Subject: remote-controlled police robot with dart launcher

Hello,

We make toys in our own moulding hall and sell them through toy chains. For next autumn we need a remote-controlled humanoid robot for children from about six: a white police robot with blue trim, wheeled feet and a five-shot dart launcher at the shoulder. We plan 100,000 a year. It is a cheap product, and cost weighs heavily.

It should seem to walk: feet going by turns, arms swinging, head turning. It must steer, and cover at least 0.15 m/s on a hard floor or short carpet. Children will pose the arms, which should hold, and force them, which must do no harm. They will also push both feet the same way; allow 50 N on each, fore and aft.

The darts are suction darts, fired one at a time on command, and should fly at least 1.5 m before they reach the floor. EN 71-1 applies throughout, with its drop tests and its 57 mm minimum length for such darts.

Standing with arms down, the robot must be 280 to 360 mm high, at most 240 mm wide and 130 mm deep, and weigh no more than 800 g. In any pose it must stand on a 5 degree slope.

It runs on one 3.7 V lithium cell, at up to 5 W, for 0.3 hours. It charges from our usual micro-USB lead and obeys our existing 38 kHz infrared handset. It should also notice a hand in front of its chest. The cell must be out of reach without a tool, and a switch must cut every motor even if the electronics hang.

We have a toolroom, moulding machines, spraying and pad printing, and assembly lines. Our suppliers do stamping, turning, die casting, wire and spring work, heading, rubber, textiles, packaging and electronics.

Regards,
Product development

---

**What the brief really asks**

Three loads matter. The drive moves up to 800 g over carpet. A child pushes 50 N on each foot. The darts need energy, but little of it. The rest is a matter of packing: two drives, a launcher, a cell and a walking linkage in a figure about 320 mm high.

**Rolling feet instead of real steps**

A true biped stands on one foot while the other moves. With the feet 41.5 mm from the centre plane and the mass at its limit, the standing hip must hold 0.8 × 9.81 × 0.0415 = 0.33 N m. That is eight times what a small wheel drive is rated for here, at two hips, with balance control on top. It loses on cost.

So both feet stay on the floor and roll. Each has its own motor: driven faster by turns they stride, driven alike they glide, driven unequally they steer. One motor in the torso would need shafts through hip and ankle and could not steer. Motors in the feet also keep the weight low.

Each leg swings 12 degrees each way about the hip, 124 mm above the ankle, so a foot travels 124 × sin 12° = 26 mm each way. The knee is rigid. A link 11 mm behind hip and ankle makes a parallelogram that keeps the sole level, and a tension spring takes up its play.

**One rocker for legs, head and arms**

Free hips would let the torso fold over. Bevel gears between them would hold it up, but head and arms would still need their own linkage. An upright rocker in the pelvis does all three jobs. Balls on its lower bar sit in forks on the legs, so the legs must swing in opposition. Its top carries the head, which turns 11 degrees each way. Balls on its upper bar swing the arms 19 degrees.

The price is that a push on both feet lands on this bar. Its balls are 22 mm above the hip, so each takes 50 × 124 / 22 = 282 N. The bar is 3.6 mm thick and tapers from 13.6 mm wide at the spine to 7.4 mm at 18 mm out. The stress is near 52 MPa along the bar and peaks beside the journal's rib, 22.4 mm from the ball: 282 × 22.4 / (3.6 × 13.6² / 6) = 57 MPa. Acetal yields at about 65 MPa. The forks are acetal too, a pair that can squeak and wear, so that is to be tested.

The hip shaft, 4 mm thick, carries the ball's 282 N some 9 mm outside the pelvis, and the foot's 50 N some 27 mm outside. That is about 3.9 N m on a section modulus of 6.3 mm³, or 620 MPa, at the pelvis's face. Midway in its 5.4 mm seat it can reach 4.8 N m, or 760 MPa. It is therefore boron steel, cold headed, and must be hardened to class 10.9, which yields at 940 MPa; the class is still to be specified.

**Foot drive**

Each foot has two 28 mm wheels behind the ankle and a free roller under the toe. If carpet resists with a fifth of the weight, 7.8 N at the 800 g limit, and one foot does all the pushing, it needs 1.6 × 0.014 = 0.022 N m. The drive is rated at 0.04 N m.

A 130-size motor turns at 9,000 rpm. Four spur stages of 27 to 10 teeth give 2.7⁴ = 53 to 1. At the rated 150 rpm the robot does π × 0.028 × 2.5 = 0.22 m/s. A worm would save gears, but at this ratio it usually locks, and a child who pushes the robot along would drag the tyres. The gears are acetal on 2 mm steel pins and shafts, in a nylon case.

The 0.22 m/s holds for gliding. If one foot stood while the other rolled, the torso would walk at half of it, 0.11 m/s, and miss the 0.15 m/s asked. So in the walk the controller pulses the slower foot's motor to keep it rolling at 0.12 m/s, which gives (0.22 + 0.12) / 2 = 0.17 m/s. The price is a calmer step: each stride takes 0.22 / (0.22 - 0.12) = 2.2 times as long, and a leg swings from end to end in 4 × 26 / (220 - 120) = 1.0 s.

**Arms that give way**

A rigid shoulder would pass the force on a child's lever straight into crank and rocker. Here a coil spring squeezes the shoulder's wall between a crank and a keyed disc with 38 N. Two faces at a mean radius near 5 mm, with friction of 0.2, slip at 2 × 0.2 × 38 × 0.005 = 0.08 N m. A 50 g arm held level, its weight 65 mm out, needs 0.03 N m, so poses hold. A squeezed O-ring does the same for the elbow.

**Five shots from one small motor**

Five fixed barrels with a magnet each would need five drivers and their wires. A single barrel with a magazine would need a motor strong enough to cock the spring. In a turning drum the child cocks each spring by pushing its dart in, and the motor only trips the latches.

A sprung finger holds each dart's tail. A fixed cam lifts the fingers one at a time as the drum steps through 72 degrees, and a leaf switch counts the steps. An N20 gear motor, rated 0.03 N m here, turns the drum.

From 291 mm up a dart falls for 0.24 s, so 1.5 m needs 6.2 m/s, or 12 mJ for a 0.6 g dart. The spring pushes with 4 N at first and 1 N after its 11.2 mm stroke, which makes 28 mJ. We expect 8 m/s and nearly 2 m. The darts are 58 mm long, with soft cups moulded over barbs.

**Shells and their moulds**

At 100,000 a year the body is injection moulded. Blow moulding would give cheap hollow limbs, but no bosses, bearings or ribs inside. So torso, head, legs, feet and arms are ABS half shells, each drawn from its mould in one straight pull, with drafted faces. Walls are 1.6 mm, and 2.2 mm in legs and feet. Screw posts in one half enter wells in the other. Blue, silver and clear trim is moulded separately and cemented on, which avoids masking. Clear and smoked pieces are polycarbonate.

**Cell, boards and leads**

The 600 mAh cell lies in a backpack behind two screws. A slide switch under it works a load switch that cuts the motor supply without the controller. The main board stands behind the chest with an infrared receiver and two emitters. A black shroud gives each its own tube, so the emitters' light reaches the receiver only as an echo from a hand.

Two wires run down each leg, two go up the neck, and four reach the launcher in loops. On the main board each kind of lead has its own plug. Where a socket has three ways the middle one is dead, so a two-way plug forced in closes no circuit.

Motors, cell, speaker, switches, connectors, pins, clips, O-rings and 2.3 mm thread-forming screws are bought.

**Order of assembly and service**

Gearboxes, feet, arms, head and launcher are built apart. The pelvis closes round the rocker and both shafts, then takes the legs. This group is screwed to the torso front, the leads are plugged in, and the back closes. Arms, backpack, hands and darts follow. The cell comes out with two screws. Cemented trim makes deeper repairs poor, which we accept at this price.

**Check against the brief**

- Size: met. 320 mm high to the headset band against 280 to 360 mm, about 214 mm wide against 240 mm, 115 mm deep from toe to launcher tail against 130 mm.
- Mass: estimated at 700 g against 800 g; to be weighed.
- Speed: met by calculation on a hard floor, 0.22 m/s gliding and 0.17 m/s walking against 0.15 m/s; carpet, and the walk on a low cell, to be tested.
- Run time: 3.7 × 0.6 = 2.2 Wh gives 0.44 h at 5 W against 0.3 h; to be tested on aged cells.
- 50 N on each foot: not shown yet. The rocker's bar reaches 57 MPa against a yield of about 65 MPa, but that leaves out draft, repeated pushes and the sharp corner at the rib, which needs a radius. The hip shaft's class must be specified. Shaft, bar, journal, levers, links, pelvis, leg pockets and the stops at the stride's ends to be tested.
- Arms hold and slip: met by calculation for turns about the shoulder axis; sideways force, the right arm forced against the launcher, the elbows' grip and end stops, and wear, to be tested.
- Dart range: about 1.9 m expected; to be tested.
- Dart length: met, 58 mm against 57 mm.
- Other EN 71-1 points and drops: to be tested.
- 5 degree slope: with both arms set back we expect it to tip at about 8 degrees. There is no brake, so only the gears' drag keeps it from rolling; both to be tested.
- Steering, charging, handset, hand sensing, motor cut-off and tool access: provided for; functions to be tested.
- Cost: not costed; tools and piece price are to be worked out before release. Some 70 different mouldings are a heavy tooling bill, the main price of the armoured look.

Known weak spots:
- The heel skid stands 1.4 mm off the floor and touches at under 4 degrees of pitch, so the foot of a steeper ramp can lift the driven wheels.
- A press on a lifted toe reaches the levelling link 62 / 11 = 5.6 times over. The link should buckle near 330 N, so under 60 N on the toe. This stays open: the link must be stiffened.
- The launcher stops the right arm at 113 degrees backward, and loaded darts stop it at 116 degrees forward.
- The gearboxes have no seals against carpet fluff. Runs on carpet must settle whether the axles need felt washers.

design.py (build123d, millimetres) builds the pieces and their assembly, and ends with product, the parts list, where each made piece names the folder of its shop programs. Its other words: bodies: what moves as one, the first standing still; joins: how the copies of a body hold; joints: a tree, each at 0 in the pose drawn; stops: copies that meet at the end of a range; loops: pins that close a linkage; couples: gears, screws, belts and cables; followers: pushed along until they touch; rolls: how it runs on the floor; springs: their two ends; cables: drawn only; order: each copy with the way it comes from, and how far; show: about six seconds of the product at work; along: threaded on before the wire is fixed; bends: pressed aside as the other moves; limbs: a latch, tab or flap that bends as part of its piece; yearly: how many are made in a year; spec: the ratings, loads, sizes and flows of such a product; drives: what moves each axis; tools: tool points with their payload. Part 1 of 4:

FILE: design.py
"""Police robot a remote-controlled toy humanoid with wheeled feet and a five-shot shoulder launcher."""

from collections import namedtuple
from functools import cache
from math import acos, atan2, copysign, cos, degrees, hypot, pi, radians, sin, tan

from build123d import *


# ---------------------------------------------------------------- common sizes
WALL, LEG_WALL = 1.6, 2.2  # the shells, and those of legs and feet
KEY = 0.4  # how far bosses and ribs reach into a wall
DRAFT = 2  # outer faces of the shells
GAP = 0.15  # under a trim panel
PLAY, PRESS = 0.25, 0.04  # on the diameter of a moulded pivot, and of a bore that grips a steel shaft
PEG_D, PEG_HOLE, FAR_PEG_HOLE = 3, 3.1, 3.3  # cemented pegs; those far from the locating one have more room
SCREW_D, PILOT_D, CLEAR_D = 2.3, 1.9, 2.6  # thread-forming screws
BOSS_D, WELL_D, WELL_BORE, WELL_FLOOR, SPIGOT = 4.8, 7.4, 5.1, 1.5, 0.8
TAPER, PIN_DEPTH = 0.7, 16  # draft of bosses and their holes, and the deepest screw hole
FAR = 45  # deeper than any half shell

FRONT, SIDE, PLAN = Plane.XZ, Plane.YZ, Plane.XY  # sketch planes: (x, z) with heights toward -y, (y, z) toward +x, (x, y) toward +z
AFT = Plane(origin=(0, 0, 0), x_dir=(-1, 0, 0), z_dir=(0, 1, 0))  # (-x, z) with heights toward +y

# A sculpted half shell. rows: (place along the limb, the two edges at the seam, the crest);
# full: how square the section is, at the crest and at the seam, toward each edge; seam: its height and slope along the limb.
Form = namedtuple("Form", "on rows full seam crest", defaults=((0, 0), None))


def halves(on, table, full, seam=(0, 0)):
    """The two forms of a limb, from rows (place, edge, edge, one crest, the other crest)."""
    return [Form(on, tuple((*row[:3], row[k]) for row in table), full, seam) for k in (3, 4)]


def both(half):
    """A whole outline from its +x half."""
    return [*half, *((-p[0], *p[1:]) for p in reversed(half) if p[0])]


def pair(outline):
    """An outline and its mirror image."""
    return [outline, [(-p[0], *p[1:]) for p in outline]]


def rect(u0, u1, v0, v1, r=0):
    return [(u0, v0, r), (u1, v0, r), (u1, v1, r), (u0, v1, r)]


def polar(r, angle, about=(0, 0)):
    return about[0] + r * cos(radians(angle)), about[1] + r * sin(radians(angle))


def stroke(a, b, width):
    """A round-ended bar from a to b."""
    way = degrees(atan2(b[1] - a[1], b[0] - a[0]))
    return [(*polar(width / 2 * 2**0.5, way + turn, end), 0.45 * width) for end, turn in ((a, 135), (a, 225), (b, 315), (b, 45))]


def oval(at, a, b, turn=0):
    """An oval with twelve corners."""
    return [polar(hypot(a * u, b * v), degrees(atan2(b * v, a * u)) + turn, at) for u, v in (polar(1, angle) for angle in range(15, 360, 30))]


# ---------------------------------------------------------------- axes (heights above the floor; the robot's left is +x)
HIP_Z, ANKLE_Z, FOOT_X = 160, 36, 41.5
STRIDE = 12  # degrees each way
LINK_Y = 11  # levelling link behind hip and ankle
SHOULDER_AT, SHOULDER_RISE = (43.8, 0, 243), 8
ELBOW_AT, ARM_SPLAY, ELBOW_BEND, ELBOW_TRAVEL = (74.3, 0, 204.4), 26, 12, 60
WRIST_AT, WRIST_TURN = (-5, 0, -47), 25  # from the elbow
LAUNCHER_AT = (-45.3, -20, 290.6)  # middle of its face

# ---------------------------------------------------------------- head (origin on the floor, on the neck's axis)
HELMET_FRONT, HELMET_BACK = halves(FRONT, [  # z, edges, depth to the front and to the back
    (261, -11, 11, 15, -11), (265, -16, 16, 20.5, -16), (271, -19.6, 19.6, 23.5, -21), (278, -21.4, 21.4, 24.5, -24.5), (288, -22.3, 22.3, 24.5, -24.5),
    (297, -21.2, 21.2, 23.5, -23.5), (304, -17.8, 17.8, 20.5, -20.5), (309, -13, 13, 16, -16), (313, -6.5, 6.5, 9, -9)], (2.3, 2.3))
VISOR_WINDOW = both([(8.5, 295), (10.5, 296.3), (14, 296, 1), (17, 293, 1), (15, 278, 1), (8.5, 277.7), (4.5, 280.6)])
VISOR_FLANGE, VISOR_EDGE = rect(-20, 20, 276.5, 297.2), 10.5
CHEEK_FRAME = both([(8, 297), (10, 298.2), (15, 298), (18.8, 294), (17.2, 274), (12.5, 266), (8, 264)])
CHIN_GUARD = both([(3.8, 279.8), (6, 276), (9.5, 264.8)])
CHIN_GRILLE = both([(3.6, 275.6), (4.3, 267.8)])
CHIN_SLATS = [rect(-2.4, 2.4, z, z + 0.9) for z in (269.2, 271, 272.8)]
CREST = both([(4.2, 312.3), (7.6, 306.8)])
BROW = both([(6, 308), (6, 297.6)])
BROW_VENTS = pair([(8, 303.8), (12.6, 302.6), (13, 300.6), (8, 301.8)])
CROWN_PLAN, CROWN_Z, CROWN_WALL = both([(9, -2.2), (11, -9.5), (30, -10), (30, 12), (9, 13)]), 299.5, 1.4
CROWN_PEGS = [(-9, 0), (9, 0)]
EAR_Z, EAR_D, EAR_X, EAR_DEPTH, EAR_SPIGOT = 287, 20, 22.6, 4.5, 7
BAND_Z, BAND_R, BAND_T, BAND_W, BAND_LEG = 294.7, 25.3, 2.2, 4, 3.3
NECK_R, NECK_FLANGE_R, NECK_FLANGE_Z = 8, 10, 257.4
HEAD_SCREW, TONGUE_SCREW = (0, 305.8), (0, 268)
EYE_BOARD_FACE, EYE_BOARD_Z, EYE_BOARD_HOLES = 11.8, 288.5, [(-7, 11.5), (7, 11.5)]

# ---------------------------------------------------------------- torso (origin on the floor, on the spine's axis)
TORSO_FRONT, TORSO_BACK = halves(FRONT, [  # z, edges, depth to the front and to the back
    (175, -33.5, 33.5, 20.5, -19.5), (180, -34.8, 34.8, 21.5, -20), (190, -34, 34, 21.5, -20), (197, -30.5, 30.5, 21.5, -19.5), (203, -30.5, 30.5, 22.5, -20),
    (209, -33, 33, 24.5, -21), (218, -42, 42, 27.5, -22), (226, -46, 46, 29.5, -22.5), (236, -44.8, 44.8, 30.5, -23), (246, -43.4, 43.4, 29.5, -22.5),
    (255, -42.1, 42.1, 25.5, -21), (261, -41.1, 41.1, 19.5, -17.5), (267, -39.5, 39.5, 11, -11)], (2.3, 3.6))
COLLAR = both([(14.5, 259.7), (28, 273)])
BELT = both([(7, 185.9), (17, 187.8), (20.6, 186.6), (28.2, 192.6), (40, 192.6), (40, 185.6), (30, 185.3), (30, 183.7), (40, 183.4), (40, 177.4)])
KEEL = both([(8.8, 176.6), (6, 170)])
BREASTBONE = both([(4.9, 238.2), (8.4, 240.6), (10.9, 227), (9, 219.5), (5, 215.5), (5, 211.8), (8.5, 210.5), (10, 205), (8, 201), (7.8, 199.2), (5.9, 197.2), (5.9, 178), (8.8, 176.6), (6, 170)])
RIB_PLATES = pair([(8, 226.4), (12, 226.4), (18.8, 225.2), (23.6, 221.8), (19, 213.5), (11.5, 208.5), (4, 212)])
FLANK_PLATES = pair([(25.5, 221.4), (28.3, 224.5), (31.6, 224.5), (33.2, 222.5), (37.5, 222.4), (36, 217), (29.5, 210.5), (25.5, 210.2), (21.8, 214.5)])
FLANK_STUDS = [oval((x, 215), 3, 3) for x in (-27.5, 27.5)]
BELLY_GROOVES = pair([(2.2, 199), (5, 199), (4.6, 189.5), (2.2, 191.5)])
SHIELD = both([(5, 187), (5, 180.4), (3, 177.6), (0, 176.4)])
CHEST_PLATE = both([(3.6, 254), (5.2, 257.3), (14, 257.3), (19.2, 255), (20, 253), (21.7, 259), (30, 258.7), (32, 259.5), (40, 259.5), (43.6, 239.5), (40.5, 227.5), (37, 223.3),
                    (33.5, 223.3), (32, 225.3), (28, 225.3), (25, 222.4), (19, 226.3), (12, 227.5), (9.8, 240.4), (8.2, 242), (4.7, 239.2)])
CHEST_FACETS = pair([(46, 238), (33, 230.5), (22, 226.8), (22, 220), (46, 220)])
CHEST_SCOOPS = pair([(26.3, 247.3), (28.5, 249.6), (33, 249.5), (37, 245), (34, 240.6), (29.5, 239.7), (26.6, 242)])
CHEST_WALL, CHEST_PEGS = 1.8, [(-22, 234), (22, 234), (-23.5, 253), (23.5, 253)]
BELLY_PANEL = [(7, 186.9), (7, 197), (9, 198.5), (9.4, 201.3), (16.5, 200), (25, 209), (29.5, 206.5), (36, 203), (36, 193.7), (28, 193.6), (20.4, 187.6), (17, 188.8)]
BELLY_WALL, BELLY_PEGS = 1.2, [(11.5, 194.5), (22.5, 201.5)]
SENSOR_Z, SENSOR_PITCH, RECEIVER_D, EMITTER_D, WINDOW_SEAT = 246.2, 16, 9, 6.6, 24
WINDOW_FLANGE, WINDOW_FLANGE_T = 1.3, 1.2  # of windows and keys
SHROUD_WALL, SHROUD_TUBES = 1.1, {EMITTER_D: (6.1, 0.05), RECEIVER_D: (9.6, 1.8)}  # behind each window: the tube's bore, and its gap to the board
EMBLEM_Z, EMBLEM_D, EMBLEM_SEAT, EMBLEM_FACE = 229, 16.2, 25.5, 33
POWER_Z, POWER_KEY, POWER_SEAT, POWER_FACE = 205.6, rect(-6.4, 6.4, -4.4, 4.4, 3.8), 20, 25.8
TORSO_SCREWS = [(-33, 259, 2), (33, 259, 2), (-36, 223, 6), (36, 223, 6), (-23, 192, 2), (23, 192, 2)]  # x, z, how far ahead of the seam the halves meet
BOARD_T, MAIN_BOARD_FACE, MAIN_BOARD_Z = 1.6, 12, 224.5
MAIN_BOARD_HOLES = [(-16.5, -23.5), (16.5, -23.5), (-17.5, 12), (17.5, 12)]
SWITCH_H, PLUNGER_D, PLUNGER_H, SWITCH_TRAVEL = 5, 3.5, 1.5, 0.25  # 6 x 6 tact switch
KEY_LASH = 0.4  # between a key and its plunger, so that no tolerance holds the switch down
KEY_TRAVEL = KEY_LASH + SWITCH_TRAVEL
BOARD_PILOT = 7  # depth of the holes for the boards' screws
PAD_Y, PAD = 25, both([(24, 257), (33.2, 243), (33.2, 230), (31.5, 227.5), (31.5, 215), (23, 203.5)])  # seat of backpack and bracket
SPEAKER_Z, SPEAKER_D, SPEAKER_T, SPEAKER_SEAT = 194, 28, 5, 15
CLAMP_T, CLAMP_SCREWS = 2, [(-17.5, 201.5), (17.5, 201.5)]
GRILLE = [(x, z) for z, xs in ((185.5, (-4, 0, 4)), (189.5, (-8, -4, 0, 4, 8)), (193.5, (-8, -4, 0, 4, 8)), (197.5, (-8, -4, 0, 4, 8))) for x in xs]
PACK, PACK_Y = both([(24, 244.5, 5), (31, 236, 5), (31, 214, 5), (23, 204.3, 5)]), 44
PACK_SCREWS, PACK_MEET = [(-26.6, 224.5), (26.6, 224.5)], 33
CELL, CELL_Z, CELL_PLAY = (42.5, 30.5, 6.2), 224.5, 0.3  # a 603040 pouch at its largest, wrapped with its protection board
CHARGE_BOARD_Y, CHARGE_BOARD_Z, CHARGE_BOARD_HOLES = 31, 217, [(-13.5, -7), (13.5, 6)]
MAIN_SWITCH_AT, MAIN_SWITCH, KNOB_W, KNOB_L, KNOB_TRAVEL = (11, -8.2), (8.6, 4.4, 4.7), 2, 4, 2  # slide switch on the charge board
BRACKET = [(-23, 246), (23, 246), (28.6, 260.6), (42, 265.3), (42, 268.4), (39.3, 269.9), (35.2, 269.7), (31.5, 267.3), (28.5, 269), (22, 273), (17, 266), (-14, 266), (-32, 283), (-51, 276), (-50, 270.2), (-40, 266.3), (-28.6, 260.6)]
BRACKET_ROOM = [(-21.8, 247.7), (21.8, 247.7), (27.3, 262), (39.3, 266.2), (38.6, 268.1), (35.7, 268), (31.5, 265.3), (27.6, 267.5), (22.4, 270.6), (18, 264.3), (-14.7, 264.3), (-29.6, 277.8), (-34.5, 273.2), (-41, 270.4), (-38.8, 267.7), (-27.3, 262)]
BRACKET_DEPTH, BRACKET_SCREWS, BRACKET_STAY = 11, [(-15, 252), (15, 252)], (-23, 262)  # the third screw, on a post, takes the launcher's leverage
BRACKET_RIBS = [((-11, 266), (-25.5, 253.5)), ((-19, 270), (-36, 264.5)), ((-28.5, 261), (-25.1, 267.8))]  # stiffen it against twist; the last backs the bend in its rim
STAY_PAD, STAY_PAD_T = [*BRACKET_RIBS[0], *BRACKET_RIBS[1][::-1]], 3.2  # between the first two, the floor is thicker round the third screw
CRADLE = [(-33, 263), (-33, 277), (-50.6, 275.4), (-49.8, 270.3), (-39.9, 266.5)]  # the bracket's arm, carried forward under the launcher
CRADLE_ROOM = [(-34.8, 266), (-34.8, 272.3), (-40.6, 270.2), (-38.7, 267.9)]
LEAD_HOLES, LEAD_HOLE_D = [(0, 236), (-6, 251.8)], 7.6  # through the back, for the supply and the launcher

# ---------------------------------------------------------------- pelvis and rocker
PELVIS_LEFT, PELVIS_RIGHT = halves(SIDE, [  # z, front, back, crests
    (147, -12, 12, 9.5, -9.5), (152, -16, 16, 13.6, -13.6), (157, -17, 17, 14.2, -14.2), (164, -17, 17, 14.2, -14.2), (169, -17, 17, 16.3, -16.3), (173.4, -17, 17, 18.3, -18.3)], (5, 4))
PELVIS_PLATE = [(-30, 171.5), (-15.8, 171.5), (-15.8, 157), (-12.6, 150), (-30, 150)]
PELVIS_NECK, PELVIS_FLANGE, PELVIS_TOP, HIP_FACE = 8, (15.5, 13.5), 178.7, 14.9
KEEL_STEP, KEEL_Z = 1.45, 173.55  # the torso's keel, and its underside at the seam
WAIST_SCREW, WAIST_PLATE_T, WAIST_PILOT = (11, 188.5), 3, 6  # the pelvis's upright plate is screwed to the torso front
PELVIS_SCREWS = [(-7.5, 154.5), (-7.5, 166.5)]
SHAFT_D, HIP_SHAFT_L, LINK_SHAFT_L, LINK_PIN_D = 4, 76, 80, 3  # the two shafts through the pelvis, and the link's pin in the foot
SHAFT_SEAT = 9.5  # where the pelvis starts to grip them
SHAFT_KNURLS = [(-SHAFT_SEAT - 3.5, -SHAFT_SEAT), (SHAFT_SEAT, SHAFT_SEAT + 3.5)]
ROCKER_T, ROCKER_W, BALL_D, FORK_SLOT, LEVER_T = 3, 7, 4, 4.2, 3  # the spine, its upper balls and the cranks' forks
PIVOT_D, PIVOT_L, PIVOT_RIB, COLLAR_D, COLLAR_T = 8, 3.1, 3.2, 11, 1.5  # the rocker's journal, captive in the pelvis
HIP_BALL, HIP_BALL_D, HIP_BAR_T = (24, 182), 6, 3.6  # x and z of the rocker's lower balls
HIP_BAR = [(3.5, 6.8), (12, 5.2), (18, 3.7), (21, 2.65), (22, 2.2), (23.5, 2)]
HIP_LEVER_T, PRONG_W, LEVER_TAIL, LEVER_SCREW = 4, 5, (5, 145.5, 153), (-1.5, 149.5)  # the tail's half width, and the height of its pocket in the leg
CRANK_X, CRANK_R, CRANK_D = -18.5, 16, 12  # the crank's fork along the shoulder's axis, its radius, its journal
ARM_BALL = polar(CRANK_R, SHOULDER_RISE - 90, polar(CRANK_X, SHOULDER_RISE, SHOULDER_AT[::2]))

# ---------------------------------------------------------------- left leg (origin on the floor, between the feet)
LEG_LEAN = 0.062
LEG_INNER, LEG_OUTER = halves(SIDE, [  # z, front, back, inner and outer crest
    (25, -28, 28, 14, 68.5), (36, -28, 28, 14, 68.5), (44, -27, 27, 14.8, 67), (55, -21.5, 23, 18.5, 62), (66, -19, 25, 16.5, 63), (78, -19, 27, 13.5, 65.5),
    (86, -18.5, 25, 15.5, 63.5), (95, -18, 21, 19, 57), (106, -18, 19, 19, 57), (116, -19, 18.5, 18.8, 53.5), (130, -22, 20, 12.5, 50.5), (143, -23, 21, 10.3, 50.3),
    (152, -22.5, 21, 15.2, 48.8), (161, -20.5, 20, 15.2, 45.8), (167, -17, 17.5, 17, 42.5), (171, -12.6, 12.6, 19, 40), (173.2, -9, 9, 20.4, 38.4)], (3, 2.8), (FOOT_X + LEG_LEAN * ANKLE_Z, -LEG_LEAN))
SHIN_HEM = [(-40, 45.5), (-26.5, 43.5), (-19, 39), (-8, 28.5, 6), (8, 28.5, 6), (19, 39), (26.5, 43.5), (40, 45.5), (40, 10), (-40, 10)]
SHIN_TAB, SHIN_TAB_FACE = [(-30, 44), (-26, 54.5), (-17, 58), (-17, 44)], [(-3, 43.2), (7.6, 43.6), (5, 54.4), (-3, 55)]
CALF_VENTS = [[(-6, z), (8, z + 2), (8, z + 4.2), (-6, z + 2.2)] for z in (61.5, 66.5, 71.5)]
SHIN_PLATE = [(-40, 48), (-19, 48), (-14.5, 57), (-14, 70), (-15, 88), (-40, 88)]
THIGH_HOLLOW = [(-19.4, 146), (-20, 140), (-18.4, 131), (-13, 122.5), (11, 122.5), (15.5, 132), (16.5, 146)]
ANKLE_DISC_D, TRUNNION_D, BARREL_W = 15, 8.4, 20.5
KNEE_X, KNEE_Z, KNEE_CAP_Z, KNEE_DISC_D, KNEE_DISC_X, KNEE_SEAT_D = 38, 106, 101, 24, 22.6, 20
KNEE_CAP = both([(11.5, 20.5, 2), (15.5, 15.5, 2), (20, 2, 2), (19.6, -7.5, 2), (14.5, -15, 2), (6, -20.3, 2)])
KNEE_FACETS = [both([(8, 16.6), (10.6, 5)]), both([(10.6, 3.8), (2.6, -8), (2.6, -16)])]
KNEE_FINS = [-2.5, 1.5, 5.5]
KNEE_HOLLOW = both([(9, -20.5), (15, -19), (19.5, -14.8), (25, -13.5), (25, 10)])  # the cap's rim, round the leg
KNEE_PEGS = [8, -7]
THIGH_PLATE = [(-30, 145), (-19, 149), (-16.5, 152), (-11, 164.5, 3), (11, 164.5, 3), (15, 150), (15, 132), (9, 128), (-11, 128), (-18, 123.5), (-30, 124.5)]
THIGH_PAD = [(-29, 144), (-18, 148), (13.5, 149), (13.5, 132.5), (8.5, 129.2), (-11.5, 129.2), (-18.3, 124.8), (-29, 125.7)]
THIGH_WALL, THIGH_BOSS, THIGH_PEGS = 1.9, (0, 141, 17, 56.2), [(-7, 153), (7, 132)]  # the boss: y, z, diameter, x of its face
LEG_SCREWS = [THIGH_BOSS[:2], (0, KNEE_Z), (-5, 80), (0, 56)]  # from the outer side
LINK_X, LINK_T, LINK_W, LINK_DEPTH, LINK_EYE_T, LINK_BOSS_D = 33.5, 2, 8.4, 8, 4, 5.7  # the levelling link is a channel
ANKLE_SPRING_X = 29.5  # hooked on the foot's boss for the link pin, and on the boss of the leg's lowest screw
DRIVER_D = 3.4  # lets a screwdriver through the trim to the screws under it

# ---------------------------------------------------------------- left foot (origin on the floor, under the ankle)
SOLE = 2.5
SHOE = Plane(origin=(0, 0, 0), x_dir=(0, 0, 1), z_dir=(1, 0, 0))  # (z, -y) with heights toward +x
FOOT_OUTER, FOOT_INNER = (form._replace(crest=6) for form in halves(SHOE, [  # forward of the ankle, sole, top, crests
    (-47, SOLE, 23, 15, -15), (-42, SOLE, 30.5, 23.5, -23.5), (-34, SOLE, 35, 28, -28), (-20, SOLE, 36, 30.5, -30.5), (0, SOLE, 36, 31.3, -31.3), (24, SOLE, 36.3, 32.6, -32.6),
    (37, SOLE, 36, 32.3, -32.3), (47, SOLE, 33, 29.5, -29.5), (55, SOLE, 27, 22.5, -22.5), (60, SOLE, 19, 12, -12)], (2.8, 9, 2.2, 2.15)))
TOE_CAP, TOE_CAP_FACE = [(-50, 2.7), (-61.8, 2.7), (-62, 14), (-58.6, 25), (-50, 27)], [(-3, 2), (11, 2), (11, 16.5), (6.5, 24.6), (-3, 25)]
INSTEP = [(8.3, 42.8, 0), (9.2, 42.6, 0.9), (20.5, 37.5, 1.1), (25.8, 31, 1.3), (27.6, 22, 1.5)]  # the guard ahead of the shin: x, its top, how far its face is set back
INSTEP_VENT = [(11.5, 40, 0.8), (19, 36.7, 0)]  # x, its top, its depth; it runs out toward the side
INSTEP_BAND = [(45, 30), (24, 30), (22.5, 25), (27, 16), (45, 16)]
BARREL_R, BARREL_TOP = 24, 46.5
FOOT_SCREWS = [(-44, 17), (0, ANKLE_Z)]  # from the inner side
WHEEL_Y, WHEEL_D, TYRE_T, WHEEL_X, WHEEL_W = 24, 28, 2, 12.7, 4  # narrow wheels run clear of the foot's domed roof
WHEEL_SLOT, SKID_LIFT = 26.6, 1.4  # the length of the sole's opening for them, and the heel skid's height over the floor
ROLLER_Y, ROLLER_D, ROLLER_W = -50, 12, 7

# ---------------------------------------------------------------- gearbox (origin on the axle, at the foot's seam)
MODULE, PINION_Z, GEAR_Z, SHIFT, BACKLASH = 0.5, 10, 27, 0.3, 0.06  # four stages, 53 to 1
STAGE = MODULE * (PINION_Z + GEAR_Z) / 2
GEAR_W, PINION_W, MOTOR_PINION_W, GEAR_STEP, FIRST_GEAR_X, PIN_D = 2.2, 3.4, 4, 2.9, 7.1, 2
MOTOR_X, PLATE_T, LID_X, POCKET_X, GEAR_ROOM = 2, 1.4, 10.9, -2.4, 7.75
GEARBOX_SCREWS, GEARBOX_EARS, TIE_X = [(-50, 0), (12, 0)], [(-56, 0), (17.5, 0)], -15

# ---------------------------------------------------------------- left arm (origins at the shoulder, the elbow and the wrist; x along each axis)
BALL_X, BALL_R, BALL_FACE, CAP_LIFT = 12.5, 19, 0.6, 2
SHOULDER_PANEL = [(2.6, 11), (22.5, 9), (11.4, -6.7), (2.6, -10)]
CAP_HEM = [(-5, 14), (1.5, 11.5), (8, 7.6, 8), (20, 7, 12), (30, 3.4), (42, 3.4), (42, -30), (-5, -30)]
CAP_BRIM = [(18, -14), (28, -12, 4), (35.6, -5, 4), (35.6, 5, 4), (28, 12, 4), (18, 14)]
CAP_STUD, CAP_PEGS, CAP_PEG_Z = (0.3, 0.56, 0.77), [(7, 0), (14, 0)], 16.6  # the way that the studs face
CAP_RIDGE = rect(23.5, 26.5, -22, 22)
SHOULDER_SCREW, ARM_PIN = (22, 9), (1.5, 32)  # the second is on the upper arm
CLUTCH_D, CLUTCH_FLATS, CLUTCH_WALL, DISC_T, CLUTCH_SPRING_L, SPRING_CAP_R = 8, 6.4, 2.2, 2, 9, 6.6
ARM_BACK, ARM_RAISE = 113, 115.6  # the left arm turns all round by hand; the right one so far, until it meets the launcher
UPPER_ARM, UPPER_ARM_SEAM, UPPER_ARM_SIDES = rect(-8, 8, 5, 36.8), 3, {1: 8, -1: -8.8}
ARM_SEAT, ARM_RIB, ARM_RIBS = 0.1, 1.2, (13.4, 23.4)  # play and wall of the shoulder's socket for the upper arm; the ribs on its inner flank
ELBOW_R, ELBOW_W, UPPER_ARM_WELL = 12.5, 9.6, ((0, 18.5), -0.8)
STOP_R, STOP_W, STOP_SWEEP, STOP_X = 8, 3, 10, 6  # the elbow's stop, a curved key in a slot
RING_BORE, RING_CORD, FRICTION_GAP = 8, 2, 1.6  # its O-ring, squeezed by a fifth
FOREARM_ROWS = [  # z, front, back, inner and outer crest
    (-60, -15, 15, -20, 6), (-42, -15, 15, -18.6, 11), (-30, -15, 15, -17.4, 14.6), (-14, -16, 16, -18, 15.8), (-5, -15.3, 16, -19, 15.3), (1, -13.6, 14.8, -18.3, 14.3)]
FOREARM_INNER = halves(SIDE, [*FOREARM_ROWS, (11, -8, 6, -13.2, 0)], (3.4, 3), (4.2, 0.15))[0]
FOREARM_OUTER = halves(SIDE, [*FOREARM_ROWS, (8.2, -8.2, 6.8, 0, 13.2)], (3.4, 3), (4.2, 0.15))[1]
ELBOW_POCKET = [(-30, -16), (1.5, -16), (1.5, -3), (30, -3), (30, 30), (-30, 30)]
ELBOW_PAD = [(-6, 5), (7, 5), (9, 2), (9, -11), (6, -14), (-6, -14), (-9, -11), (-9, 2)]
FOREARM_RIDGE = [(-7, -8), (7, -8), (9, -14), (8, -36), (-8, -36), (-9, -14)]
WRIST_LUG = rect(-3.5, 3.5, -38.6, -33.5, 0.8)
WRIST_BAND_Z, WRIST_BAND_T, BULKHEAD_Z, GUIDE_Z, FOREARM_SCREW = -36.5, 1.8, -34, -45.6, (0, -25)
STUB, STUB_W, STUB_SPLIT, BARB = rect(-7.5, 1.5, -52, -31), 5.5, -45, 0.8  # the hand's neck: two barbed tongues that snap into the forearm
HAND_TOP = -1.75
HAND = [(-9.3, 0.5), (7, 0.5), (12.3, -12, 20), (13.3, -22), (12.2, -33, 9), (5.8, -42.3, 7), (-13.4, -45.8, 2.6), (-12.2, -37.6, 2.6), (-2.2, -34, 5), (1.6, -28, 5), (0.4, -19, 5), (-10.2, -13)]
HAND_ROOM = [(-7, -3.6), (6, -3.6), (9.8, -12), (10.7, -22), (9.4, -31.5), (4, -39.5), (-10, -42.4), (-9.5, -39.6), (-0.3, -36), (4.3, -28.5), (2.8, -17.4), (-7.7, -11.5)]
KNUCKLES, HAND_PEGS = [(12.5, -29.5), (9.8, -36.7), (2.4, -43)], [(-3.6, -10.6), (5.5, -12.5)]
THUMB = [((-10.5, -11), (-15, -12), 6.4), ((-16.6, -13.4), (-17.4, -19.6), 8.8), ((-17, -23), (-15.4, -26.4), 7.4), ((-13, -29.2), (-10.6, -31.6), 8.4)]  # from, to, width
CUFF_WALL, CUFF_RIDGE = 1.5, [(-10.5, 12.4, -4), (7, 14.6, -20.5), (-5.5, 17.4, -17.5), (-12.5, 11.6, -17.5)]  # the ridge's tip, and its section at the hem
CUFF_VENTS = [(-2, -15), (1.4, -18)]  # on each outer corner: across it, and the lower end
CUFF_HEM = [(-25, -3.5), (-15, -6), (-10.5, -15), (0, -16.5), (9, -20), (22, -26), (22, -40), (-25, -40)]

# ---------------------------------------------------------------- launcher (origin at the middle of its face, y along the barrels)
BORE_R, FIRST_BORE, TRIP_ANGLE = 10.3, 75, 180
BORE_ANGLES = [FIRST_BORE + 72 * k for k in range(5)]
DRUM_R, DRUM_FLANGE_R, MUZZLE_R, MUZZLE_L, BODY_R = 15.2, 15.8, 17.5, 7, 18.3
HOUSING = [(16.05, 3.25), (16.05, MUZZLE_L), (17.4, MUZZLE_L + 0.2), (17.4, 14), (16.9, 14.4), (17.4, 14.8), (17.4, 31), (19, 32.5), (19, 35.5), (BODY_R, 36.2), (BODY_R, 38), (19.6, 39), (19.6, 43), (BODY_R, 44), (BODY_R, 58),
           (16.5, 64.5), (12, 71.7), (2, 72.7), (0, 72.7)]
SIGHT = [(8, 16), (9, 18.6), (24, 18.6), (25, 21.2), (31, 21.2), (32, 19.8), (46, 19.8), (47, 22), (55, 22), (57, 16)]
SIDE_LUG = rect(28, 48.4, -12, -1, 1.6)
BARREL_L, LATCH_T, HOOK_Y, FINGER_END, MOUNT_Y = 23, 2, 36.6, 40.4, 41
FINGER_R, FINGER_T, FINGER_W, HOOK_R, TRIP_LIFT = 12, 1.1, 4.4, 11.25, 1.65
DART_D, TAIL_D, DART_NECK_D, CUP_D, PUSHER_T, COCKED_L = 4.2, 3, 1.8, 8, 2.2, 8
DART_L, CUP_L, CUP_SLEEVE_D = 58, 10, 5.4  # EN 71-1 asks 57 mm of a suction dart; loaded, they stand 20 mm out of the drum
DRUM_SCREWS = [polar(9.5, BORE_ANGLES[k] + 36) for k in (0, 2)]
TONGUE_W = 3.4  # the bracket's tongue, which the lower screw clamps between the halves
LAUNCHER_SCREWS, LAUNCHER_LEADS = [((52.5, -11.5), TONGUE_W / 2), ((59, 10.2), 0)], [(46, -3.8), (46, -7)]
UNDERSIDE, NOSE_Y, NOSE_L, NOSE_T, CLAW_T, CLAW_W = -18.4, 33, 3.5, 2.2, 2.5, 12  # a claw under the housing takes the nose of the bracket's cradle

SHOULDER = Location(SHOULDER_AT, (0, -SHOULDER_RISE, 0))
ELBOW = Location(ELBOW_AT, (0, -ARM_SPLAY, 0))
WRIST = Location(WRIST_AT, (0, WRIST_TURN, 0))
ARM_IN_SHOULDER = SHOULDER.inverse() * ELBOW


# ---------------------------------------------------------------- features
def contour(on, outline, height, inset=0.0):
    """A closed wire through corners (u, v) or (u, v, radius), drawn inward by inset."""
    points = [Vector(p[0], p[1]) for p in outline]
    hand = copysign(1, sum(a.cross(b).Z for a, b in zip(points, points[1:] + points[:1])))
    lift = lambda p: on.from_local_coords((p.X, p.Y, height))
    corners = []
    for k, p in enumerate(points):
        a, b = (p - points[k - 1]).normalized(), (points[(k + 1) % len(points)] - p).normalized()
        p = p + Vector(-a.Y - b.Y, a.X + b.X) * (hand * inset / (1 + a.dot(b)))
        if len(outline[k]) > 2 and outline[k][2]:
            r, turn = max(outline[k][2] - inset * copysign(1, hand * a.cross(b).Z), 0.2), acos(a.dot(b))
            corners.append([lift(q) for q in (p - a * r * tan(turn / 2), p + (b - a).normalized() * r * (1 / cos(turn / 2) - 1), p + b * r * tan(turn / 2))])
        else:
            corners.append([lift(p)])
    edges = []
    for here, ahead in zip(corners, corners[1:] + corners[:1]):
        edges += [Edge.make_three_point_arc(*here)] if len(here) > 1 else []
        edges.append(Edge.make_line(here[-1], ahead[0]))
    return Wire(edges)


def faceted(rings):
    """A ruled loft through contours whose straight edges are parallel, so that its facets are true planes."""
    faces = [Face(rings[0]), Face(rings[-1])]
    for low, high in zip(rings, rings[1:]):
        for a, b in zip(low.edges(), high.edges()):
            faces.append(Face(Wire.make_polygon([a @ 0, a @ 1, b @ 1, b @ 0])) if a.geom_type == GeomType.LINE else Face.make_surface_from_curves(a, b))
    return Solid(Shell(faces))


def tiers(on, outline, levels, grow=0.0):
    """An outline raised through levels (height, inset): draft, steps and chamfers."""
    return faceted([contour(on, outline, height, inset - grow) for height, inset in levels])


def prism(on, outline, start, end, draft=1.0, grow=0.0):
    """An extrusion that narrows toward its end."""
    if not draft:
        return Solid.extrude(Face(contour(on, outline, start, -grow)), on.z_dir * (end - start))
    return tiers(on, outline, [(start, 0), (end, abs(end - start) * tan(radians(draft)))], grow)


def post(on, at, d, start, end, draft=0.0):
    """A round boss or hole of diameter d at its start; a negative draft widens it."""
    base = Plane(on.from_local_coords((*at, start)), x_dir=on.x_dir + on.y_dir * 0.3, z_dir=on.z_dir * copysign(1, end - start))
    length = abs(end - start)
    return Solid.make_cone(d / 2, d / 2 - length * tan(radians(draft)), length, base) if draft else Solid.make_cylinder(d / 2, length, base)


def turned(on, profile, at=(0, 0)):
    """A revolve of corners (radius, height) about the plane's normal."""
    way = polar(1, 17)
    section = Wire.make_polygon([on.from_local_coords((at[0] + r * way[0], at[1] + r * way[1], h)) for r, h in profile])
    return Solid.revolve(Face(section), 360, Axis(on.from_local_coords((*at, 0)), on.z_dir))


def arc_bar(on, radius, middle, sweep, width, start, end, at=(0, 0)):
    """A round-ended key or slot about a pivot, sweep degrees each way from its middle; it widens toward its end."""
    first, last, rims = middle - sweep, middle + sweep, []
    for height, half in ((start, width / 2), (end, width / 2 + abs(end - start) * tan(radians(TAPER)))):
        spot = lambda angle, way: on.from_local_coords((*polar(half, angle + way, polar(radius, angle, at)), height))
        rims.append(Wire([
            Edge.make_three_point_arc(spot(first, 0), spot(middle, 0), spot(last, 0)),
            Edge.make_three_point_arc(spot(last, 0), spot(last, 90), spot(last, 180)),
            Edge.make_three_point_arc(spot(last, 180), spot(middle, 180), spot(first, 180)),
            Edge.make_three_point_arc(spot(first, 180), spot(first, -90), spot(first, 0)),
        ]))
    return faceted(rims)


def row_at(rows, v):
    """The sizes at v, on curves through the rows that never overshoot them."""
    rates = [[(q - p) / (b[0] - a[0]) for p, q in zip(a[1:], b[1:])] for a, b in zip(rows, rows[1:])]
    slopes = [rates[0], *([2 * p * q / (p + q) if p * q > 0 else 0 for p, q in zip(a, b)] for a, b in zip(rates, rates[1:])), rates[-1]]
    if not rows[0][0] < v < rows[-1][0]:
        k = 0 if v <= rows[0][0] else -1
        return [p + s * (v - rows[k][0]) for p, s in zip(rows[k][1:], slopes[k])]
    k = max(i for i, row in enumerate(rows) if row[0] <= v)
    step = rows[k + 1][0] - rows[k][0]
    t = (v - rows[k][0]) / step
    return [(1 + 2 * t) * (1 - t) ** 2 * a + t * (1 - t) ** 2 * step * p + t * t * (3 - 2 * t) * b + t * t * (t - 1) * step * q
            for a, b, p, q in zip(rows[k][1:], rows[k + 1][1:], slopes[k], slopes[k + 1])]


def seam_at(form, v):
    return form.seam[0] + form.seam[1] * v


def side_of(form):
    """1 if the half rises along its plane's normal, -1 if against it."""
    middle = form.rows[len(form.rows) // 2]
    return 1 if middle[3] > seam_at(form, middle[0]) else -1


def skin_point(form, v, angle):
    """A point of the outside: a squared ellipse from seam to seam, leaning in by the draft."""
    u0, u1, top = row_at(form.rows, v)
    crest = (u0 + u1) / 2 if form.crest is None else u0 + form.crest
    edge, (at_crest, at_seam) = (u1, form.full[-2:]) if angle < 90 else (u0, form.full[:2])
    c, s = abs(cos(radians(angle))) ** at_crest, abs(sin(radians(angle))) ** at_seam
    rise = (top - seam_at(form, v)) * (s / (c + s)) ** (1 / at_seam)
    lean = 1 - 1.3 * tan(radians(DRAFT)) * abs(rise / (edge - crest))
    return Vector(crest + (edge - crest) * lean * (c / (c + s)) ** (1 / at_crest), v, seam_at(form, v) + rise)


@cache
def skin(form, offset=0.0):
    """The solid half body, grown by offset. It reaches a little past the seam, where it is trimmed later."""
    side, first, last = side_of(form), form.rows[0][0], form.rows[-1][0]
    count, sections = max(round((last - first) / 3.6), 16), []
    for v in (first - offset + (last - first + 2 * offset) * (k / count - 0.06 * sin(2 * pi * k / count)) for k in range(count + 1)):
        net = []
        for angle in (0, 3, *range(10, 171, 10), 177, 180):
            across = skin_point(form, v, min(angle + 1, 180)) - skin_point(form, v, max(angle - 1, 0))
            normal = (skin_point(form, v + 1.5, angle) - skin_point(form, v - 1.5, angle)).cross(across).normalized() * side
            flat = Vector(normal.X, 0, normal.Z)
            net.append(skin_point(form, v, angle) + flat * (offset / max(flat.length**2, 0.2)))
        past = Vector(0, 0, seam_at(form, v) - side * (2 - 0.5 * offset))
        for end, ahead in ((0, 1), (-1, -2)):
            way = net[end] - net[ahead]
            net[end] = net[end] + way * ((past.Z - net[end].Z) / way.Z)
        tilt = tan(radians(DRAFT)) * (2 * (v - first) / (last - first) - 1)
        net = [form.on.from_local_coords((p.X, v - tilt * side * (p.Z - seam_at(form, v)), p.Z)) for p in net]
        arch = Edge.make_bspline(net, [0] * 3 + list(range(len(net) - 2)) + [len(net) - 3] * 3, 3)
        sections.append(Wire([arch, Edge.make_line(net[-1], net[0])]))
    arch, underside, *ends = Solid.make_loft(sections).faces()
    return Solid(Shell([arch, Face(underside.outer_wire()), *ends]))


def beyond(on, side, seam=(0, 0), shift=0.0):
    """All that lies on the other half's side of a seam."""
    corners = [(v, seam[0] + seam[1] * v + side * (shift - depth)) for v, depth in ((-400, 0), (400, 0), (400, 200), (-400, 200))]
    return Solid.extrude(Face(Wire.make_polygon([on.from_local_coords((-200, v, h)) for v, h in corners])), on.x_dir * 400)


def past_seam(form, shift=0.0):
    return beyond(form.on, side_of(form), form.seam, shift)


def one(shapes):
    """The result of a boolean as one shape."""
    return Compound(shapes) if isinstance(shapes, list) else shapes


def within(solid, *limits):
    for limit in limits:
        solid = one(solid.intersect(limit))
    return solid


def height_at(form, u, v):
    """How far the outside stands from the seam, over a point of the sketch plane."""
    u0, u1, _ = row_at(form.rows, v)
    low, high = 0, 180
    if not (u0 < u < u1 and form.rows[0][0] < v < form.rows[-1][0]):
        return 0
    for _ in range(14):
        middle = (low + high) / 2
        low, high = (middle, high) if skin_point(form, v, middle).X > u else (low, middle)
    return abs(skin_point(form, v, low).Z - seam_at(form, v))


def bevelled(form, outline, step, start):
    """A prism along the pull with a bevel of about 30 degrees where it crosses the skin: round a panel that is raised by step, or sunk if step is negative."""
    side, slope = side_of(form), copysign(0.35 * abs(step) + 0.15, step)
    points = [(a[0] + (b[0] - a[0]) * k / n, a[1] + (b[1] - a[1]) * k / n) for a, b in zip(outline, outline[1:] + outline[:1])
              for n in [int(hypot(b[0] - a[0], b[1] - a[1]) / 8) + 1] for k in range(n)]
    foot, top = ([form.on.to_local_coords(edge @ 0) for edge in contour(form.on, points, 0, inset).edges()] for inset in (-slope, slope))
    low = [max(height_at(form, p.X, p.Y) + min(step, 0) - 0.45, start + 0.5) for p in foot]
    high = [max(height_at(form, p.X, p.Y) + max(step, 0) + 0.3, h + 0.4) for p, h in zip(top, low)]
    rings = [[form.on.from_local_coords((p.X, p.Y, seam_at(form, p.Y) + side * h)) for p, h in zip(ring, heights)]
             for ring, heights in ((foot, [start] * len(foot)), (foot, low), (top, high), (top, [FAR] * len(top)))]
    corners = [rings[0], rings[3]]
    for k in range(len(points)):
        (a0, a1, a2, a3), (b0, b1, b2, b3) = ([ring[i] for ring in rings] for i in (k - 1, k))
        corners += [[a0, b0, b1, a1], [a1, b1, b2], [a1, b2, a2], [a2, b2, b3, a3]]
    return Solid(Shell([Face(Wire.make_polygon(face)) for face in corners]))


def panels(form, outlines, step, start=3.0):
    """Raised armour: what the skin, grown by step, leaves inside the outlines."""
    return within(skin(form, step), Compound([bevelled(form, outline, step, start) for outline in outlines]))


def recesses(floor, on, side, outlines, start=0.0):
    """Cutters for grooves and sunk panels, down to a shrunk body."""
    return one(Compound([prism(on, outline, start, start + side * FAR, -0.7) for outline in outlines]).cut(floor))


def hollows(form, outlines, depth, start=3.0):
    """Cutters for sunk panels with bevelled sides."""
    return one(Compound([bevelled(form, outline, -depth, start) for outline in outlines]).cut(skin(form, -depth)))


def rooted(features, core, far_side):
    """Bosses and ribs, trimmed where they have entered the wall."""
    room = one(core.fuse(far_side))
    return [within(feature, room) for feature in features]


def boss(on, at, side, face=0.0, d=BOSS_D, hole=PILOT_D, depth=None):
    """A tube from its face out to the wall on that side."""
    return one(post(on, at, d, face, face + side * FAR, -TAPER).cut(post(on, at, hole, face, face + side * (depth or min(PIN_DEPTH * hole / PILOT_D, FAR)), TAPER)))


def well(on, at, side, face=0.0, spigot=SPIGOT):
    """The tube that sinks a screw's head down to the boss of the other half."""
    return post(on, at, WELL_D, face - side * spigot, face + side * FAR, -TAPER)


def well_bore(on, at, side, face=0.0):
    """Its bore: the socket for the boss, the screw's hole and the room for head and driver."""
    bore, floor = WELL_BORE / 2, face + side * WELL_FLOOR
    return turned(on, [(0, face - side), (bore + 0.15, face - side), (bore - 0.05, face), (CLEAR_D / 2, face), (CLEAR_D / 2, floor), (bore, floor),
                       (bore + FAR * tan(radians(TAPER)), floor + side * FAR), (0, floor + side * FAR)], at)


def seated(on, at, side, face):
    """The place of a screw whose head bears on that face, on that side of it."""
    return Location(Plane(on.from_local_coords((*at, face)), x_dir=on.x_dir, z_dir=on.z_dir * side))


def mirrored(piece, about=Plane.YZ):
    with BuildPart() as part:
        add(piece)
        mirror(about=about, mode=Mode.REPLACE)
    return part.part


# ---------------------------------------------------------------- head
@cache
def helmet(side, offset):
    """A helmet half with its neck."""
    neck = post(PLAN, (0, 0), 2 * (NECK_R + offset), NECK_FLANGE_Z - 1 - (6 if offset else 0), 266)
    return one(skin(HELMET_FRONT if side > 0 else HELMET_BACK, offset).fuse(neck))


def helmet_notches(grow=0.0):
    """Half holes in the seam, for the pegs of ear cups and crown."""
    return [*(post(SIDE, (0, EAR_Z), EAR_SPIGOT + 0.1 + 2 * grow, s * 18.5, s * 24) for s in (1, -1)),
            *(post(PLAN, at, PEG_HOLE + 2 * grow, 307.5, 315) for at in CROWN_PEGS)]


def neck_flange():
    return turned(PLAN, [(NECK_R - 2, NECK_FLANGE_Z - 2.4), (NECK_FLANGE_R, NECK_FLANGE_Z - 1.9), (NECK_FLANGE_R, NECK_FLANGE_Z - 0.3), (NECK_R - 2, NECK_FLANGE_Z + 0.2)])


def make_helmet_front():
    form = HELMET_FRONT
    with BuildPart() as part:
        add(helmet(1, 0))
        add(neck_flange())
        add(panels(form, [CHEEK_FRAME], 0.55, 2))
        add(panels(form, [BROW], 0.8, 2.2))
        add(panels(form, [CHIN_GUARD], 1.3, 2.4))
        add(panels(form, [CHIN_GRILLE, CREST], 2, 2.6))
        add(recesses(skin(form, 1.1), FRONT, 1, CHIN_SLATS, 18), mode=Mode.SUBTRACT)
        add(hollows(form, BROW_VENTS, 0.55), mode=Mode.SUBTRACT)
        add([helmet(1, -WALL), past_seam(form)], mode=Mode.SUBTRACT)
        board = [boss(FRONT, (x, EYE_BOARD_Z + z), 1, EYE_BOARD_FACE) for x, z in EYE_BOARD_HOLES]
        add(rooted([boss(FRONT, HEAD_SCREW, 1), boss(FRONT, TONGUE_SCREW, 1, ROCKER_T / 2), *board], helmet(1, KEY - WALL), past_seam(form)))
        add([prism(FRONT, VISOR_WINDOW, 8, 28, -1), *helmet_notches()], mode=Mode.SUBTRACT)
    return part.part


HELMET_WELLS = [(HEAD_SCREW, 0), (TONGUE_SCREW, -ROCKER_T / 2)]


def make_helmet_back():
    form = HELMET_BACK
    with BuildPart() as part:
        add(helmet(-1, 0))
        add(neck_flange())
        add([helmet(-1, -WALL), past_seam(form)], mode=Mode.SUBTRACT)
        add(rooted([well(FRONT, at, -1, face, 0 if face else SPIGOT) for at, face in HELMET_WELLS], helmet(-1, KEY - WALL), past_seam(form)))
        add([*(well_bore(FRONT, at, -1, face) for at, face in HELMET_WELLS), *helmet_notches()], mode=Mode.SUBTRACT)
    return part.part


VISOR_BACK = -WALL - 1.3


def make_visor():
    with BuildPart() as part:
        add(within(skin(HELMET_FRONT, -WALL - 0.1), prism(FRONT, VISOR_FLANGE, VISOR_EDGE, 28)))
        add(within(skin(HELMET_FRONT, -0.7), prism(FRONT, VISOR_WINDOW, VISOR_EDGE + 0.2, 28, 1, -0.08)))
        add(skin(HELMET_FRONT, VISOR_BACK), mode=Mode.SUBTRACT)
    return part.part


def crown_dome(offset):
    """The top of the helmet, front and back, grown by offset."""
    front = within(skin(HELMET_FRONT, offset), prism(FRONT, rect(-40, 40, 290 + offset, 330), 0, 40, 0))
    return one(front.fuse(front.mirror(FRONT)))


def make_crown():
    with BuildPart() as part:
        add(within(crown_dome(GAP + CROWN_WALL), prism(PLAN, CROWN_PLAN, CROWN_Z, 320)))
        add(crown_dome(GAP), mode=Mode.SUBTRACT)
        add(within(Compound([post(PLAN, at, PEG_D, 308, 320) for at in CROWN_PEGS]), crown_dome(GAP + KEY)))
    return part.part

def make_headset_band():
    """Origin at the centre of its arch."""
    with BuildPart() as part:
        with BuildSketch(FRONT):
            for radius, mode in ((BAND_R, Mode.ADD), (BAND_R - BAND_T, Mode.SUBTRACT)):
                Circle(radius, mode=mode)
            split(bisect_by=Plane.XZ, keep=Keep.BOTTOM)
            with Locations(*((s * (BAND_R - BAND_T / 2), 0) for s in (1, -1))):
                Rectangle(BAND_T, BAND_LEG, align=(Align.CENTER, Align.MAX))
        extrude(amount=BAND_W / 2, both=True)
        chamfer([edge for edge in part.edges().filter_by(GeomType.CIRCLE) if edge.radius > BAND_R - 1], 0.5)
    return part.part


def ear_passage(grow=0.0):
    """Takes the end of the headset band."""
    return prism(PLAN, rect(-BAND_W / 2 - 0.1, BAND_W / 2 + 0.1, EAR_D / 2 - 3.5, EAR_D / 2 + 1), -1, BAND_R - EAR_X + 0.05 + grow, 0, grow)


def make_ear_cup():
    """Origin on its rim, the dome toward +z."""
    r, spigot = EAR_D / 2, EAR_SPIGOT / 2
    with BuildPart() as part:
        add(turned(PLAN, [(r, 0), (r - 0.15, 2.8), (r - 2, EAR_DEPTH - 0.4), (r - 4, EAR_DEPTH - 0.4), (r - 4.4, EAR_DEPTH), (0, EAR_DEPTH), (0, 2.9), (spigot - 1.2, 2.9), (spigot - 1.1, -3.2),
                          (spigot - 0.33, -3.2), (spigot - 0.03, -2.8), (spigot + 0.03, 2.9), (r - 2.4, 2.9), (r - 1.4, 2), (r - 1.3, 0)]))
        add(ear_passage(), mode=Mode.SUBTRACT)
    return part.part


# ---------------------------------------------------------------- torso
@cache
def torso(side, offset):
    """A torso half with the hollow of the collar, and on the back the seat for backpack and bracket."""
    body = one(skin(TORSO_FRONT if side > 0 else TORSO_BACK, offset).cut(tiers(FRONT, COLLAR, [(-side * 4, 0.14), (side * 36, -1.26)], -offset)))
    return body if side > 0 else one(body.fuse(prism(FRONT, PAD, -8 - offset, -PAD_Y - offset, 1, 0.3 + offset)))


def torso_notches(side, grow=0.0):
    """Half openings in the seam: neck, shoulder cranks, pelvis, hip levers and the legs' wires."""
    crank = SHOULDER * post(SIDE, (0, 0), CRANK_D + PLAY + 2 * grow, -20, 1.5)
    lever, wires = rect(HIP_BALL[0] - 3.2, HIP_BALL[0] + 3.2, 172.6, 178.8), rect(HIP_BALL[0], HIP_BALL[0] + 7.7, 172.8, 178.6)
    neck = within(post(PLAN, (0, 0), 2 * (NECK_R + grow) + PLAY, 255, 262), prism(FRONT, rect(-12, 12, 255.5, 261.2), -side, side * 12, 4))
    return [neck, crank, crank.mirror(Plane.YZ),
            prism(FRONT, rect(-PELVIS_NECK - 0.55, PELVIS_NECK + 0.55, 171.6, 178.8), -side, side * (PELVIS_NECK + 0.1 + grow), 3, grow),
            *(prism(FRONT, outline, -side, side * (depth + grow), 3, grow) for slot, depth in ((lever, 12.3), (wires, 7)) for outline in pair(slot))]


def crank_ribs(side):
    """The inner bearings of the shoulder cranks, each boxed to the side wall by two webs."""
    x = CRANK_X + 1.7
    rib = SHOULDER * prism(FRONT, [(3, -9.5), (3, -8.4), (x + 1.2, -8.4), (x + 1.2, 8.4), (3, 8.4), (3, 9.5), (x, 9.5), (x, -9.5)], 0, side * FAR, -TAPER)
    return [rib, rib.mirror(Plane.YZ)]


SENSORS = [(-SENSOR_PITCH, EMITTER_D), (0, RECEIVER_D), (SENSOR_PITCH, EMITTER_D)]
POWER_PLANE = Plane(origin=(0, 0, POWER_Z), x_dir=(1, 0, 0), z_dir=(0, -1, 0))
WAIST_SCREWS, WAIST_DRAFT = [(s * WAIST_SCREW[0], WAIST_SCREW[1]) for s in (1, -1)], 0.6
WAIST_FACE = PELVIS_FLANGE[1] - WAIST_SCREW[0] * tan(radians(WAIST_DRAFT))
FRONT_PILOTS = [*(((x, MAIN_BOARD_Z + z), MAIN_BOARD_FACE, BOARD_PILOT) for x, z in MAIN_BOARD_HOLES), *((at, WAIST_FACE, WAIST_PILOT) for at in WAIST_SCREWS)]  # place, face, depth


def make_torso_front():
    form = TORSO_FRONT
    with BuildPart() as part:
        add(torso(1, 0))
        add(panels(form, FLANK_PLATES, 0.5))
        add(panels(form, [BELT], 0.8, -3))
        add(panels(form, RIB_PLATES, 1))
        add(panels(form, FLANK_STUDS, 1.2, 4))
        add(panels(form, [BREASTBONE], KEEL_STEP, -3.2))
        add(recesses(skin(form, 0.6), FRONT, 1, BELLY_GROOVES, 18), mode=Mode.SUBTRACT)
        add(panels(form, [SHIELD], 2.1, 10))
        add(turned(FRONT, [(0, 28), (9.4, 28), (9.3, EMBLEM_FACE - 1.2), (8.7, EMBLEM_FACE - 0.6), (0, EMBLEM_FACE - 0.6)], (0, EMBLEM_Z)))
        add([torso(1, -WALL), past_seam(form)], mode=Mode.SUBTRACT)
        bosses = [*(boss(FRONT, (x, z), 1, face) for x, z, face in TORSO_SCREWS), *(post(FRONT, at, BOSS_D, face, FAR, -TAPER) for at, face, _ in FRONT_PILOTS)]
        seats = [*(post(FRONT, (x, SENSOR_Z), d + 3, WINDOW_SEAT, FAR, -1) for x, d in SENSORS), post(FRONT, (0, EMBLEM_Z), EMBLEM_D + 3, EMBLEM_SEAT, FAR, -1),
                 prism(POWER_PLANE, POWER_KEY, POWER_SEAT, 30, -1, 1.5)]
        add(rooted([*bosses, *seats, *crank_ribs(1)], torso(1, KEY - WALL), past_seam(form)))
        openings = [*(post(FRONT, (x, SENSOR_Z), d + 0.1, 22, 35, -0.6) for x, d in SENSORS), post(FRONT, (0, EMBLEM_Z), EMBLEM_D + PLAY, 24, 36, -0.6),
                    prism(POWER_PLANE, POWER_KEY, 18, 28, -0.6, PLAY / 2)]
        pegs = [post(FRONT, at, FAR_PEG_HOLE if at in CHEST_PEGS[1:] else PEG_HOLE, 14, 35) for at in (*CHEST_PEGS, *BELLY_PEGS, *pair(BELLY_PEGS)[1])]
        pilots = [post(FRONT, at, PILOT_D, face, face + depth, TAPER) for at, face, depth in FRONT_PILOTS]
        add([*openings, *pegs, *pilots, *torso_notches(1)], mode=Mode.SUBTRACT)
    return part.part


def make_torso_back():
    form = TORSO_BACK
    with BuildPart() as part:
        add(torso(-1, 0))
        add(panels(form, [BELT], 0.8, -3))
        add(panels(form, [KEEL], KEEL_STEP, -3.2))
        add([torso(-1, -WALL), past_seam(form)], mode=Mode.SUBTRACT)
        speaker = turned(FRONT, [(SPEAKER_D / 2 - 1.5, -FAR), (SPEAKER_D / 2 - 1, -SPEAKER_SEAT), (SPEAKER_D / 2 + 0.1, -SPEAKER_SEAT), (SPEAKER_D / 2 + 0.2, 2 - SPEAKER_SEAT),
                                 (SPEAKER_D / 2 + 1.2, 2 - SPEAKER_SEAT), (SPEAKER_D / 2 + 1.7, -FAR)], (0, SPEAKER_Z))
        clamp = SPEAKER_T - SPEAKER_SEAT
        bosses = [post(FRONT, at, BOSS_D, face, -FAR, -TAPER) for places, face in ((CLAMP_SCREWS, clamp), (BRACKET_SCREWS, 8 - PAD_Y)) for at in places]
        add(rooted([*(well(FRONT, (x, z), -1, face) for x, z, face in TORSO_SCREWS), speaker, *bosses, *crank_ribs(-1)], torso(-1, KEY - WALL), past_seam(form)))
        posts = [*((at, PACK_MEET) for at in PACK_SCREWS), *(((x, CHARGE_BOARD_Z + z), CHARGE_BOARD_Y) for x, z in CHARGE_BOARD_HOLES)]
        add([post(FRONT, at, BOSS_D, -top, KEY - PAD_Y, -TAPER) for at, top in posts])
        add(one(post(FRONT, BRACKET_STAY, BOSS_D + 0.6, -PAD_Y, -8, -TAPER).cut(torso(-1, KEY - WALL))))
        holes = [*(post(FRONT, at, PILOT_D, -top, 8.4 - top, TAPER) for at, top in (*posts, (BRACKET_STAY, PAD_Y))), *(post(FRONT, at, PILOT_D, -PAD_Y, -10, TAPER) for at in BRACKET_SCREWS),
                 *(post(FRONT, at, PILOT_D, clamp, clamp + 0.4 - BOARD_PILOT, TAPER) for at in CLAMP_SCREWS),
                 *(post(FRONT, at, 2, -16, -24) for at in GRILLE), *(post(FRONT, at, LEAD_HOLE_D, -22, -27) for at in LEAD_HOLES)]
        add([*(well_bore(FRONT, (x, z), -1, face) for x, z, face in TORSO_SCREWS), *holes, *torso_notches(-1)], mode=Mode.SUBTRACT)
    return part.part


def trim_pegs(form, places, depth=1.2):
    """Pegs from the back of a trim panel through the shell under it."""
    side = side_of(form)
    pegs = Compound([post(form.on, at, PEG_D, seam_at(form, at[1]) + side * 2, seam_at(form, at[1]) + side * FAR) for at in places])
    return one(within(pegs, skin(form, GAP + KEY)).cut(skin(form, -WALL - depth)))


def chest_trim(grow=0.0):
    """Takes the feather edge off the chest plate, where it wraps toward the shoulders."""
    return prism(SIDE, [(-15.5, 215), (-15.5, 240), (-7.5, 264), (5, 264), (5, 215)], -60, 60, 0, grow)


def make_chest_plate():
    form, face = TORSO_FRONT, GAP + CHEST_WALL
    with BuildPart() as part:
        add(within(skin(form, face), prism(FRONT, CHEST_PLATE, 5, 36, 0.7)))
        add(within(skin(form, face + 0.6), Compound([post(FRONT, (x, SENSOR_Z), EMITTER_D + 3.2, 24, 36, 2) for x in (-SENSOR_PITCH, SENSOR_PITCH)])))
        add(recesses(skin(form, face - 0.45), FRONT, 1, CHEST_FACETS, 8), mode=Mode.SUBTRACT)
        add(recesses(skin(form, face - 0.8), FRONT, 1, CHEST_SCOOPS, 8), mode=Mode.SUBTRACT)
        add([skin(form, GAP), chest_trim()], mode=Mode.SUBTRACT)
        add([post(FRONT, (x, SENSOR_Z), d + 0.2, 24, 36, -0.6) for x, d in SENSORS], mode=Mode.SUBTRACT)
        add(trim_pegs(form, CHEST_PEGS))
    return part.part


BELLY_EDGE = 5


@cache
def make_belly_panel_left():
    with BuildPart() as part:
        add(within(skin(TORSO_FRONT, GAP + BELLY_WALL), prism(FRONT, BELLY_PANEL, BELLY_EDGE, 32, 0.7)))
        add(skin(TORSO_FRONT, GAP), mode=Mode.SUBTRACT)
        add(trim_pegs(TORSO_FRONT, BELLY_PEGS))
    return part.part


def make_belly_panel_right():
    return mirrored(make_belly_panel_left())


def button(d, height, dome):
    """A hollow round cap on a flange, which has a flat for the gate; origin on the flange's seat."""
    r, back = d / 2, -WINDOW_FLANGE_T
    cap = turned(PLAN, [(r + WINDOW_FLANGE, back), (r + WINDOW_FLANGE, 0), (r, 0), (r - 0.06, height - dome - 0.3), (r - 0.5, height - dome), (r / 2, height - dome / 4), (0, height), (0, height - 1.3),
                        (r - 1.3, height - dome - 1.2), (r - 1.2, back)])
    return one(cap.cut(prism(PLAN, rect(r + WINDOW_FLANGE - 0.5, d, -r, r), back - 1, 1, 0)))


def make_receiver_window():
    with BuildPart() as part:
        add(button(RECEIVER_D, 7.4, 0.5))
    return part.part


def make_emitter_window():
    with BuildPart() as part:
        add(button(EMITTER_D, 6.6, 0.5))
    return part.part
